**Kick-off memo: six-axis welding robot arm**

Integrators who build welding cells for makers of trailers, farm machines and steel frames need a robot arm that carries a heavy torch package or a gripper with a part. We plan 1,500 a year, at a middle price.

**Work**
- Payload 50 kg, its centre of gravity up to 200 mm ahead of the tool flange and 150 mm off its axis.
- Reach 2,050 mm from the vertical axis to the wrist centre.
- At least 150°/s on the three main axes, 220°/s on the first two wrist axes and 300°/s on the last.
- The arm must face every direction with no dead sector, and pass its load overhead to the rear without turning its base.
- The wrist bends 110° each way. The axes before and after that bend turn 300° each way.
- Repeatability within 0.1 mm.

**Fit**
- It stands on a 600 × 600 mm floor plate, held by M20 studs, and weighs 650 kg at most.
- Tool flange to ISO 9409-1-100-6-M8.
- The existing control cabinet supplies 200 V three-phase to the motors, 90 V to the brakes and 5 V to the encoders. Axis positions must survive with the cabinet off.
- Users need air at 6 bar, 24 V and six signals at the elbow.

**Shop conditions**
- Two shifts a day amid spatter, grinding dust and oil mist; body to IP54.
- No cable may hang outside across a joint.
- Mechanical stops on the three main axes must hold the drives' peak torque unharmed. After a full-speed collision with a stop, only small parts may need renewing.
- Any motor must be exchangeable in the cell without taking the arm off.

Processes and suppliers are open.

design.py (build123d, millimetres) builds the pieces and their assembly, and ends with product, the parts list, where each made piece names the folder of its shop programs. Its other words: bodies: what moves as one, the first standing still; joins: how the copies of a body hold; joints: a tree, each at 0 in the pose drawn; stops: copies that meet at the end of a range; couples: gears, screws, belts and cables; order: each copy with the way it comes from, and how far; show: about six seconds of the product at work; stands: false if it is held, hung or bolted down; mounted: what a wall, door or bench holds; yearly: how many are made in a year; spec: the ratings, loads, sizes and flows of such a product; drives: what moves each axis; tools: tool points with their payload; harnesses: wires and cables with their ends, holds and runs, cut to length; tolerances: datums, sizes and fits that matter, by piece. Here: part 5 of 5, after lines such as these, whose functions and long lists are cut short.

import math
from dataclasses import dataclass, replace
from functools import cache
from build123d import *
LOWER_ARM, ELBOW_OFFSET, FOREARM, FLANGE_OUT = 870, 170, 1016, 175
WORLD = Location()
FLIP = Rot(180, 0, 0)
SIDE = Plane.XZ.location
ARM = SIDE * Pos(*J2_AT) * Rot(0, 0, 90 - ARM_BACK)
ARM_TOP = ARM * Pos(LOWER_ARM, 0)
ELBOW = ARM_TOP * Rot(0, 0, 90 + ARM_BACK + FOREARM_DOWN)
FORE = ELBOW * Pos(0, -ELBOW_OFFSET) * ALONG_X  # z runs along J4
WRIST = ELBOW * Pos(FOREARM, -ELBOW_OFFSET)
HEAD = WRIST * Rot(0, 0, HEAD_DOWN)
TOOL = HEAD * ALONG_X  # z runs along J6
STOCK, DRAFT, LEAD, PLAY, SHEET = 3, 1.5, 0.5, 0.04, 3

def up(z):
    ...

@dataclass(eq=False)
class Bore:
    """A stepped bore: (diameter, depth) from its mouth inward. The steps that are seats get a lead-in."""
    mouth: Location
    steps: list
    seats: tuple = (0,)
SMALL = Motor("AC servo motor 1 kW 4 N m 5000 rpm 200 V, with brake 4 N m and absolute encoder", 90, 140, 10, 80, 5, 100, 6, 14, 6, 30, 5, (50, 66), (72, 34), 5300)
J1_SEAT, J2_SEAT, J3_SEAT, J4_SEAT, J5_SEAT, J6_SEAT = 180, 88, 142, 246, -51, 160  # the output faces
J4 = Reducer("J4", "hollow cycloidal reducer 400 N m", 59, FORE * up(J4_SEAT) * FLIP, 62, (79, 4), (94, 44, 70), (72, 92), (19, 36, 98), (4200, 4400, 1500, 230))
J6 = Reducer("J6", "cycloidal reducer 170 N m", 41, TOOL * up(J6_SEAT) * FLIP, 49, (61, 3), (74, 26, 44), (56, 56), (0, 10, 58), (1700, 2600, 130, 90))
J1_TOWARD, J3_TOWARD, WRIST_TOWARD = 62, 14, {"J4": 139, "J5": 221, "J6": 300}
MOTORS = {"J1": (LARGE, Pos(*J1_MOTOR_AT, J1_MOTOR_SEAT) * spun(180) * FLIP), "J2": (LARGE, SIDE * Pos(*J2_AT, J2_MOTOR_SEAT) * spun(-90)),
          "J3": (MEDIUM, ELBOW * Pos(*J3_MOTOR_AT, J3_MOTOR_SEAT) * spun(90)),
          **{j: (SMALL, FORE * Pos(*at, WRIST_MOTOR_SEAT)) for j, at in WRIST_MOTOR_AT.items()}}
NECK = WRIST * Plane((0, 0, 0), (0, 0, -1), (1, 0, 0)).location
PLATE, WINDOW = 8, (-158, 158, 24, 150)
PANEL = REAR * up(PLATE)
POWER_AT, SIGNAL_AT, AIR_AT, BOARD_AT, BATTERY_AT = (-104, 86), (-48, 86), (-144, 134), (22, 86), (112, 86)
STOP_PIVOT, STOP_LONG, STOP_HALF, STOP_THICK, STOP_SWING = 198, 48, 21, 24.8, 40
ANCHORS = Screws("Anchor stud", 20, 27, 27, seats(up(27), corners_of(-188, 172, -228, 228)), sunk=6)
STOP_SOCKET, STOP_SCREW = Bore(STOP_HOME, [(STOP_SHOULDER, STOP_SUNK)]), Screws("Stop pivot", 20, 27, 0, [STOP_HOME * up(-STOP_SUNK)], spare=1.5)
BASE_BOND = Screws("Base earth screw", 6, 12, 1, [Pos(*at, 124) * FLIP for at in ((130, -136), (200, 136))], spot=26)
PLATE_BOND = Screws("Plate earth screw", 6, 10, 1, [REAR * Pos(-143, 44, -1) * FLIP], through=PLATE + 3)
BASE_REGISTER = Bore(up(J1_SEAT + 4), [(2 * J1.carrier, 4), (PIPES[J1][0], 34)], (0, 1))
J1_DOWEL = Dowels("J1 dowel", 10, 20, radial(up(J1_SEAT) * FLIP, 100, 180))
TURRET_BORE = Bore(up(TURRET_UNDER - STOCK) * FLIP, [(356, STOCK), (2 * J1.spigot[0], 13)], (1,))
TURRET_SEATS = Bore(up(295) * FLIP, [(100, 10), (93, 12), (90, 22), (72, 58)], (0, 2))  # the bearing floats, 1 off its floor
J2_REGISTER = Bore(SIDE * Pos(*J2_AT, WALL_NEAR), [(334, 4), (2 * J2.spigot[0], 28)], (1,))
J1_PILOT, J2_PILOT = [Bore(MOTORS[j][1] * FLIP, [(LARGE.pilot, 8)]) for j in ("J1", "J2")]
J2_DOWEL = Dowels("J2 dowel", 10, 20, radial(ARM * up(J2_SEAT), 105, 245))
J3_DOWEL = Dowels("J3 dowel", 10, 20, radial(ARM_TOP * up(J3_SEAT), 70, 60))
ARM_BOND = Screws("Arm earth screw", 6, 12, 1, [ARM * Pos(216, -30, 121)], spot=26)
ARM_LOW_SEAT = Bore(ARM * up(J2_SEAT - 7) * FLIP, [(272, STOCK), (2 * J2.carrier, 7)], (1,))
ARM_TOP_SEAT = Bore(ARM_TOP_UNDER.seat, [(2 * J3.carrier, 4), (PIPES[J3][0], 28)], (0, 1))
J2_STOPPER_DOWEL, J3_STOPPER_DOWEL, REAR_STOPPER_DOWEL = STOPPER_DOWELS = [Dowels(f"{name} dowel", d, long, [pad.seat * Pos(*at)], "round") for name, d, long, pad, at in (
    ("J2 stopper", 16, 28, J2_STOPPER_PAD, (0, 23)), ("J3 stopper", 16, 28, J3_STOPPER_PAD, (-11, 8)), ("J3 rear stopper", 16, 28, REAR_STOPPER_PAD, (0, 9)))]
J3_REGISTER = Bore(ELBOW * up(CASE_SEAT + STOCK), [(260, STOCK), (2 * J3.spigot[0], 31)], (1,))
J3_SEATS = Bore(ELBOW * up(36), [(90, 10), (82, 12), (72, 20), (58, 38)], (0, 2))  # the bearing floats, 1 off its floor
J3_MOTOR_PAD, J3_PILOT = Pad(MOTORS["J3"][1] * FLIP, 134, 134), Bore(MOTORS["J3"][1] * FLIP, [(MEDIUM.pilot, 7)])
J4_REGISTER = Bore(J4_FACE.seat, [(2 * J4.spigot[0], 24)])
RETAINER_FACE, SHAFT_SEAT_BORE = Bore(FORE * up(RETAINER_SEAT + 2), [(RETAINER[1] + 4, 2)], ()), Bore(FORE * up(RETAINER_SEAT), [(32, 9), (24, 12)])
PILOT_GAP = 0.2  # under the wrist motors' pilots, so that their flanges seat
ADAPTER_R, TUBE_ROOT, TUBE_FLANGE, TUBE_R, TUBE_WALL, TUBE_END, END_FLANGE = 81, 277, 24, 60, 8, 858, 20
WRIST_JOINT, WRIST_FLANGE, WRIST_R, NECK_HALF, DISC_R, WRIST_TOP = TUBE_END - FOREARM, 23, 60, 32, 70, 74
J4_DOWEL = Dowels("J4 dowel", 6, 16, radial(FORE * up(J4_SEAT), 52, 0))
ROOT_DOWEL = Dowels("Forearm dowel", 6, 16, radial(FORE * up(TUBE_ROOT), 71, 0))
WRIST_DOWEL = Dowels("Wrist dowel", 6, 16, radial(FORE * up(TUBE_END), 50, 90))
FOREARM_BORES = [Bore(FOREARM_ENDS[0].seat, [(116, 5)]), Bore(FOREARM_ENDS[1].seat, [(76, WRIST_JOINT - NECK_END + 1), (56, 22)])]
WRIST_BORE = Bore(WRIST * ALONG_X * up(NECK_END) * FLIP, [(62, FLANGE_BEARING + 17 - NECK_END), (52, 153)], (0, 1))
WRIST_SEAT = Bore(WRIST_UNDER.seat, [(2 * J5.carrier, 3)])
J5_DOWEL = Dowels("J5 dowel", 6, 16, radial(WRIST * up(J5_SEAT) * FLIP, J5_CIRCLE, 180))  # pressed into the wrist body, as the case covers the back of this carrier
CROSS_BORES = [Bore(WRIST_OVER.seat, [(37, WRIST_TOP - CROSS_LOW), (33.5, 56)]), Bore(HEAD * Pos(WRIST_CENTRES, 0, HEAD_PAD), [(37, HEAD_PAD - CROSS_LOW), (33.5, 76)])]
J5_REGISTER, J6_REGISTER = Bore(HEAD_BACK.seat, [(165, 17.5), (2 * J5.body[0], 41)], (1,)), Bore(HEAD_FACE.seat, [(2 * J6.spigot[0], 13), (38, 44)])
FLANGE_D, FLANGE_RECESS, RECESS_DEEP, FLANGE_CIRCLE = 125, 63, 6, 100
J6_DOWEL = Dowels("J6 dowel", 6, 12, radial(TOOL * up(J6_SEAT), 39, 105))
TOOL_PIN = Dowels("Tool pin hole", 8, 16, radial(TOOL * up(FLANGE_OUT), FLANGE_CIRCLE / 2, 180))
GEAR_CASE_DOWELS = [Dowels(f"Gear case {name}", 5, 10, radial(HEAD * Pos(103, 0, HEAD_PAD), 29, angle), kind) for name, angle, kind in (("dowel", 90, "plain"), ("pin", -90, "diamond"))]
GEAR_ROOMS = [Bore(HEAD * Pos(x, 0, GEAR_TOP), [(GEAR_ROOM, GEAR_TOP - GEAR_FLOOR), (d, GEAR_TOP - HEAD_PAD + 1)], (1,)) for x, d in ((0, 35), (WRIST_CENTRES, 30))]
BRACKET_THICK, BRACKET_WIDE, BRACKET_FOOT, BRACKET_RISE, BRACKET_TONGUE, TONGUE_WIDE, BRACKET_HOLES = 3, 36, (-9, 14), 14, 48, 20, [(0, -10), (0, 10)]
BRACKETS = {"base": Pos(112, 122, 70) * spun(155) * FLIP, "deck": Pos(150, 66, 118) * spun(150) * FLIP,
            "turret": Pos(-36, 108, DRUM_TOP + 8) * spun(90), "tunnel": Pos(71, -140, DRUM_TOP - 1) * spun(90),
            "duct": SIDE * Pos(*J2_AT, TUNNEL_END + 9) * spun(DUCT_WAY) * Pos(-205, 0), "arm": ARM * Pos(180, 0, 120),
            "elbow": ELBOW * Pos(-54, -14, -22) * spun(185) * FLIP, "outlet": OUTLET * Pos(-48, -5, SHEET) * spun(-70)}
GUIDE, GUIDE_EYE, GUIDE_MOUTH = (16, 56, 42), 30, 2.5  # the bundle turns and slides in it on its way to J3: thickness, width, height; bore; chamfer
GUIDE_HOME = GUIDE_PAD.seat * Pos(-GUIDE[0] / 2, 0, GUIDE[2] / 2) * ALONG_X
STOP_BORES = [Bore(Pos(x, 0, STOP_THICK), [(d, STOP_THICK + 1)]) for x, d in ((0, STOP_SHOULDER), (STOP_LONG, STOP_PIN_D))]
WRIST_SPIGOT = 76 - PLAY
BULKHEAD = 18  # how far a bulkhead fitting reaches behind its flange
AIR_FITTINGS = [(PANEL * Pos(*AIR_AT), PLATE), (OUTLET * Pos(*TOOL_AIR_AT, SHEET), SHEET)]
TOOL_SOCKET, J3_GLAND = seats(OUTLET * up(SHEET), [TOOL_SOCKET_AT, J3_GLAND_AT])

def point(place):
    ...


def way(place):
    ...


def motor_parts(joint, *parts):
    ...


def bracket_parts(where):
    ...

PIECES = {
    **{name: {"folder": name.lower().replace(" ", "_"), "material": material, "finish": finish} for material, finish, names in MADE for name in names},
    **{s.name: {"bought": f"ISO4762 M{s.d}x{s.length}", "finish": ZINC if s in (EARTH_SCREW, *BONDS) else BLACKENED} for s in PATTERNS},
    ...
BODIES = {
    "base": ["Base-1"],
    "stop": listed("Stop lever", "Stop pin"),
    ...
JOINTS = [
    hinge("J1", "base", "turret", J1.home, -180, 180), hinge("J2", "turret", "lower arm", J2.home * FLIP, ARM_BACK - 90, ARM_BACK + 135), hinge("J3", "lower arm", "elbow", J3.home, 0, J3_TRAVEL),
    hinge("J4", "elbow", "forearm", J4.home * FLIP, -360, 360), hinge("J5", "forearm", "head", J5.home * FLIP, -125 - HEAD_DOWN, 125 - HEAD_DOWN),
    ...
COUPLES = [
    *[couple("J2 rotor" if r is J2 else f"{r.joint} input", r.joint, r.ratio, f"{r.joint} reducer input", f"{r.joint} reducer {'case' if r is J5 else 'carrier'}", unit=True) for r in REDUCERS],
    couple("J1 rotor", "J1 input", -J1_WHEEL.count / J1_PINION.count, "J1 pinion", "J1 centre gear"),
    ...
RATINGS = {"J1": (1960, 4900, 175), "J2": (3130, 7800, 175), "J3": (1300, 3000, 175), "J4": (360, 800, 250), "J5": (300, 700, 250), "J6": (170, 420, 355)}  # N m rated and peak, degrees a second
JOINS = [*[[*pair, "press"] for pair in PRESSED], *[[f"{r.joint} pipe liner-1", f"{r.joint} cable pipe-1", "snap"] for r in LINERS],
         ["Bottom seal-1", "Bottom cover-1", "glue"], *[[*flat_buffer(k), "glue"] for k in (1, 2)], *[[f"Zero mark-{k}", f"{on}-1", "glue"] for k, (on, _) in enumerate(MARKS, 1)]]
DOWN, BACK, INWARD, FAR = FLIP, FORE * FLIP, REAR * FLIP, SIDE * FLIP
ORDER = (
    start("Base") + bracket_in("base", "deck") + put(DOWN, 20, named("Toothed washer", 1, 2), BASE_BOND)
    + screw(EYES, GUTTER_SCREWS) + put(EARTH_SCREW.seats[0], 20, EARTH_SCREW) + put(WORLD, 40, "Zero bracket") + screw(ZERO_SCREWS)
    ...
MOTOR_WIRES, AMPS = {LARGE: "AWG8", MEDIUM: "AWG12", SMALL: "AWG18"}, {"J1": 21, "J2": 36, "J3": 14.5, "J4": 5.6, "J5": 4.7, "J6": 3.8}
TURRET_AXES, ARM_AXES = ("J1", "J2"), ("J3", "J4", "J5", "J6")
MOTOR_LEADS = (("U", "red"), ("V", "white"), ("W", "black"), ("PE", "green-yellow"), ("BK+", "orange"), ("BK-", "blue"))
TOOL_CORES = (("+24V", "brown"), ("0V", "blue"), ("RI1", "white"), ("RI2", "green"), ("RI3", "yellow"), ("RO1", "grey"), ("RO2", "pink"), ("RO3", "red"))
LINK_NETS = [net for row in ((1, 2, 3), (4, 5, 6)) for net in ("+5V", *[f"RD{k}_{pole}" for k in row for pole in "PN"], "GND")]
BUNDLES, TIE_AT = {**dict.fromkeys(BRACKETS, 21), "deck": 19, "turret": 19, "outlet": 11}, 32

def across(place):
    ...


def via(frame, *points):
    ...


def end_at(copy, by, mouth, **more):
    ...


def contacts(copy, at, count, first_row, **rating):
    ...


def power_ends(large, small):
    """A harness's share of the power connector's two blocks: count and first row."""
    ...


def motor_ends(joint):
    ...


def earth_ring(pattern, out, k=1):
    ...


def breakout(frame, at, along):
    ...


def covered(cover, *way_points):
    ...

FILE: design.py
def encoder_cable(k):
    cores = ((f"RD{k}_P", "white", 0.02), (f"RD{k}_N", "green", 0.02), (f"+5V_J{k}", "red", 0.15), ("GND", "black", 0.15), (f"VBAK_J{k}", "yellow", 0.001), ("SCREEN", "grey", 0))
    return {"kind": "6x0.14 screened torsion robot cable, twisted pairs, the sixth core the drain wire", "d": 5, "from": f"board J{k}", "to": f"J{k} encoder",
            "cores": [[net, str(pin), str(pin), colour, amps] for pin, (net, colour, amps) in enumerate(cores, 1)]}


def axis_ends(joints):
    return {name: end for j in joints for name, end in {f"board {j}": {"board": "Junction board-1", "ref": j, "keyed": "numbered sleeve"}, **motor_ends(j)}.items()}


def motor_wires(joints):
    wires, taken = [], {"large contacts": 0, "small contacts": 0}
    for j in joints:
        for pin, (lead, colour) in enumerate(MOTOR_LEADS, 1):
            motor, brake = MOTORS[j][0], lead.startswith("BK")
            block = "small contacts" if brake or motor is SMALL else "large contacts"
            taken[block] += 1
            net, amps = ("PE", []) if lead == "PE" else (f"{j} {lead}", [0.4 if brake else AMPS[j]])
            wires.append([net, f"{block}.{taken[block]}", f"{j} power.{pin}", f"{'AWG20' if brake else MOTOR_WIRES[motor]} PTFE flex 600 V {colour}", *amps])
    return wires


def ties(*places):
    return {where: {"tie": bracket_parts(where)[0], "at": point(BRACKETS[where] * Pos(TIE_AT, 0, BRACKET_RISE + BUNDLES[where] / 2)), "along": across(BRACKETS[where])} for where in places}


# Both trunks lie in an S behind the connector plate, which comes 100 out of the base with all its plugs in.
# Their ends go onto the connector and outlet plates just before these are screwed down
TURRET_HARNESS = {
    "name": "Turret harness", "after": "Outlet plate screw-1",
    "ends": {**power_ends((8, 32), (4, 8)), **axis_ends(TURRET_AXES)},
    "holds": {**ties("deck", "turret"), "panel": breakout(WORLD, (170, -80, 106), (1, -0.3, 0)), "shoulder": breakout(WORLD, (-52, 275, 420), (0.1, 0.6, 1))},
    "runs": [
        ["large contacts", 120, "panel"], ["small contacts", 125, "panel"], *[[f"board {j}", 135, "panel"] for j in TURRET_AXES],
        covered("ties", "panel", 280, *via(WORLD, (128, -46, 104), (162, -8, 98), (190, 32, 94)), "deck"),
        covered("sleeve", "deck", 1050, *via(WORLD, (50, 116, 80), (-50, 142, 74), (-140, 102, 72), (-168, 10, 72), (-135, -78, 72), (-62, -92, 78), (-18, -28, 118), (-12, 4, 185),
                                             (-8, 10, 330), (-20, 50, 392)), "turret"),
        covered("sleeve", "turret", 118, "J1 power"), covered("sleeve", "turret", 120, "J2 power"),
        covered("sleeve", "turret", 150, "shoulder"), ["shoulder", 285, *via(WORLD, (-30, 270, 550)), "J1 encoder"], ["shoulder", 145, "J2 encoder"]],
    "wires": motor_wires(TURRET_AXES), "cables": [*map(encoder_cable, (1, 2))]}
ARM_HARNESS = {
    "name": "Arm harness", "after": "Outlet plate screw-1",
    "ends": {**power_ends((4, 16), (20, 0)), "tool in": contacts("Signal connector-1", SIGNAL_AT, 8, -24),
             "air in": end_at("Air coupling-1", "fitting", AIR_FITTINGS[0][0] * up(-BULKHEAD) * FLIP), **axis_ends(ARM_AXES),
             "tool out": end_at("Tool socket-1", "lead", TOOL_SOCKET * up(-BULKHEAD) * FLIP, pitch=1),
             "air out": end_at("Air coupling-2", "fitting", AIR_FITTINGS[1][0] * up(-BULKHEAD) * FLIP),
             "base earth": earth_ring(BASE_BOND, way(SIDE), 2), "arm earth": earth_ring(ARM_BOND, across(ARM))},
    "holds": {**ties("base", "tunnel", "duct", "arm", "elbow", "outlet"), "gland": {"by": "Cable gland-1", "at": point(J3_GLAND * up(3)), "along": way(J3_GLAND)},
              "panel": breakout(WORLD, (140, -60, 58), (1, 0, 0)), "wrist motors": breakout(ELBOW, (-142, -84, -40), (0, -1, 0)), "hood": breakout(ELBOW, (-144, -176, 0), (0, -1, 0))},
    "runs": [
        ["large contacts", 165, "panel"], ["small contacts", 155, "panel"], ["tool in", 150, "panel"], ["air in", 200, "panel"], *[[f"board {j}", long, "panel"] for j, long in zip(ARM_AXES, (150, 185, 180, 175))],
        covered("ties", "panel", 310, *via(WORLD, (92, -18, 54), (128, 30, 50), (158, 80, 46)), "base"), ["base earth", 175, *via(WORLD, (200, 100, 90), (165, 105, 50)), "base"],
        covered("sleeve", "base", 1130, *via(WORLD, (0, 160, 40), (-110, 132, 36), (-168, 20, 34), (-140, -100, 34), (-60, -135, 38), (8, -85, 56), (10, -18, 115), (10, -6, 175),
                                             (8, -8, 330), (44, -14, 388), (70, -60, 380)), "tunnel"),
        covered("sleeve", "tunnel", 260, *via(WORLD, (82, -200, 366), (52, -243, 392)), "duct"),
        covered("sleeve", "duct", 455, *via(ARM, (0, 0, 196), (60, 4, 146)), "arm"),
        ["arm", 90, *via(ARM, (256, -22, 126)), "arm earth"],
        covered("sleeve", "arm", 950, *via(ARM, (400, 0, 160), (600, 0, 180)), *via(GUIDE_HOME, (0, 0, GUIDE[0] / 2)), *via(ARM_TOP, (-30, 0, 194), (0, 0, 150), (0, 0, 10)), "elbow"),
        ["elbow", 105, "tool out"], ["elbow", 100, "air out"], ["elbow", 100, "wrist motors"], ["wrist motors", 110, "hood"],
        ["wrist motors", 80, "J6 power"], ["wrist motors", 77, "J6 encoder"], ["hood", 100, "J5 power"], ["hood", 79, "J5 encoder"], ["hood", 80, "J4 power"], ["hood", 100, "J4 encoder"],
        covered("sleeve", "elbow", 120, "gland", 145, *via(J3_GLAND, (12, 8, 55)), "outlet"), covered("sleeve", "outlet", 215, "J3 power"), ["outlet", 175, "J3 encoder"]],
    "wires": [*motor_wires(ARM_AXES), ["PE", "base earth.1", "arm earth.1", "AWG12 PTFE flex 600 V green-yellow"]],
    "cables": [*map(encoder_cable, range(3, 7)), {"kind": "PU hose 6x4", "d": 6, "from": "air in", "to": "air out"},
               {"kind": "8x0.14 torsion robot cable", "d": 5, "from": "tool in", "to": "tool out",
                "cores": [[net, str(pin), str(pin), colour, 1 if pin < 3 else 0.2] for pin, (net, colour) in enumerate(TOOL_CORES, 1)]}]}
HARNESSES = [
    TURRET_HARNESS, ARM_HARNESS,
    {"name": "Earth bond", "after": "Outlet plate screw-1", "runs": [["terminals", 85, "plate"], ["terminals", 290, *via(WORLD, (200, -125, 30), (80, -110, 70)), "base"]],
     "ends": {"terminals": end_at("Power connector-1", "ferrule", PANEL * Pos(*POWER_AT, -PLATE - 6) * Pos(0, -39) * FLIP, pitch=14),
              "base": earth_ring(BASE_BOND, way(INWARD)), "plate": earth_ring(PLATE_BOND, way(WORLD))},
     "wires": [["PE", f"terminals.{pin}", f"{end}.1", "AWG8 PTFE flex 600 V green-yellow"] for pin, end in enumerate(("plate", "base"), 1)]},
    {"name": "Signal link", "after": "Board screw-1", "ends": {"board": {"board": "Junction board-1", "ref": "J8"}, "signal": contacts("Signal connector-1", SIGNAL_AT, 16, 32)},
     "runs": [{"via": ["board", 100, "signal"], "cover": "twisted"}],
     "wires": [[net, f"board.{pin}", f"signal.{pin}", "AWG24 " + {"V": "red", "D": "black", "P": "white", "N": "green"}[net[-1]], 0.02 if "RD" in net else 0.45]
               for pin, net in enumerate(LINK_NETS, 1)]},
    {"name": "Battery lead", "after": "Board screw-1", "runs": [["cells", 75, "board"]],
     "ends": {"cells": end_at("Battery box-1", "lead", PANEL * Pos(*BATTERY_AT, -56) * Pos(-24, -30) * FLIP, pitch=3), "board": {"board": "Junction board-1", "ref": "J7"}},
     "wires": [["CELLS", "cells.1", "board.1", "AWG24 red", 0.01], ["GND", "cells.2", "board.2", "AWG24 black", 0.01]]}]


# ---------------------------------------------------------------- tolerances
def fit(place, d, size="H7", position=0.05):
    """A bore or spigot that no Bore stands for: a place on its axis."""
    return place, {"d": d, "size": size, "position": position}


def level(frame, *at):
    """A face that a stack of bearings or a seal's squeeze depends on: a place on it."""
    return frame * Pos(*at), {"place": 0.05}


def held_close(home, bores, pins_under=(), pins_over=(), more=(), position=0.05):
    """Registers and the seats of bearings and seals are H7, and lie closely where they hold gears' centres, less so at the ends of a long link; pin holes lie within 0.1."""
    features = [fit(b.mouth * up(-2 - (b.steps[k - 1][1] if k else 0)), b.steps[k][0], position=position) for b in bores for k in b.seats]
    features += [(p.seats[0] * up(side * p.length / 4), {"d": p.d, "size": "H7", "position": 0.1}) for side, pins in ((-1, pins_under), (1, pins_over)) for p in pins]
    return {"general": "ISO 2768-mK", "features": [{"at": point(home.inverse() * place), **feature} for place, feature in (*features, *more)]}


SPIGOT = [-0.02, 0.02]  # about a size that already has its play
TOLERANCES = {
    "Base": held_close(WORLD, [BASE_REGISTER, STOP_SOCKET], pins_over=[J1_DOWEL]),
    "Stop lever": held_close(WORLD, STOP_BORES),
    "Turret": held_close(WORLD, [TURRET_BORE, TURRET_SEATS, J2_REGISTER, J1_PILOT, J2_PILOT], position=0.06),
    "Lower arm": held_close(ARM, [ARM_LOW_SEAT, ARM_TOP_SEAT], STOPPER_DOWELS, [J2_DOWEL, J3_DOWEL], position=0.15),
    "Elbow housing": held_close(ELBOW, [J3_REGISTER, J3_SEATS, J3_PILOT, J4_REGISTER, SHAFT_SEAT_BORE], more=[
        feature for j in WRIST_TOWARD for feature in (fit(MOTORS[j][1] * up(SMALL.pilot_high - 1), SMALL.pilot), level(MOTORS[j][1], 35, 0, SMALL.pilot_high + PILOT_GAP))]),
    "Forearm adapter": held_close(FORE, [], [ROOT_DOWEL], [J4_DOWEL], [
        fit(FORE * up(J4_SEAT - 1), 2 * J4.carrier), fit(FORE * up(TUBE_ROOT + 2), 116 - PLAY, SPIGOT), fit(FORE * up(TUBE_ROOT), 47, "H8")]),
    "Forearm": held_close(FORE, FOREARM_BORES, [WRIST_DOWEL], [ROOT_DOWEL], position=0.1),
    "Wrist body": held_close(WRIST, [WRIST_BORE, WRIST_SEAT, CROSS_BORES[0]], [J5_DOWEL], [WRIST_DOWEL], [fit(NECK * up(WRIST_JOINT - 2), WRIST_SPIGOT, SPIGOT)]),
    "Wrist head": held_close(HEAD, [J5_REGISTER, J6_REGISTER, CROSS_BORES[1]], GEAR_CASE_DOWELS),
    "Gear case": held_close(HEAD, GEAR_ROOMS[:1], pins_over=GEAR_CASE_DOWELS),
    "Tool flange": held_close(TOOL, [Bore(TOOL * up(FLANGE_OUT), [(FLANGE_RECESS, RECESS_DEEP)])], [TOOL_PIN], [J6_DOWEL], [
        fit(TOOL * up(J6_SEAT - 1), 2 * J6.carrier), fit(TOOL * up(FLANGE_OUT - 5), FLANGE_D, "h8")])}

product = {
    "name": "Six-axis industrial robot arm, 50 kg payload, 2050 mm reach",
    "yearly": 1500,
    "pieces": PIECES,
    "bodies": BODIES,
    "joins": JOINS,
    "joints": JOINTS,
    "couples": COUPLES,
    "stops": [{"joint": "stop", "at": side * STOP_SWING, "between": ["Stop lever-1", "Base-1"]} for side in (-1, 1)],
    "drives": [{"joint": j, "by": motor_parts(j, "stator", "rotor"), "rated": rated, "peak": peak, "speed": speed, "brake": True, **{"J5": {"with": "J4"}, "J6": {"with": "J5"}}.get(j, {})}
               for j, (rated, peak, speed) in RATINGS.items()],
    "tools": [{"on": "Tool flange-1", "at": point(TOOL * up(FLANGE_OUT)), "payload_kg": 50}],
    "tolerances": TOLERANCES,
    "order": ORDER,
    "harnesses": HARNESSES,
    "show": [{"move": {"J1": -35, "J2": 55, "J3": 72, "J4": 40, "J5": 25, "J6": -120}, "seconds": 1.6},
             {"move": {"J1": 0, "J2": 38, "J3": 48, "J4": 0, "J5": 33, "J6": 60}, "seconds": 1.5, "steady": True},
             {"move": {"J1": 35, "J2": 55, "J3": 72, "J4": -40, "J5": 25, "J6": 245}, "seconds": 1.5, "steady": True},
             {"move": {"J1": 20, "J2": 25, "J3": 85, "J4": 0, "J5": -45, "J6": 120}, "seconds": 1},
             {"move": dict.fromkeys(RATINGS, 0), "seconds": 1.4}],
    "stands": False,
    "mounted": ["Base-1", *ANCHORS.copies],  # the studs are set in the floor beforehand; they are drawn only above it and put in last
    # The volts are those of the motor rails, and the watts the average draw.
    "spec": {"grams": 560000, "volts": 200, "watts": 2500, "mates": [["Tool flange-1", "PCD 100"]],
             "flows": [{"of": "air", "bar": 6, "bore": 4, **{end: point(place * up(20)) for end, (place, _) in zip(("in", "out"), AIR_FITTINGS)}}]},
}
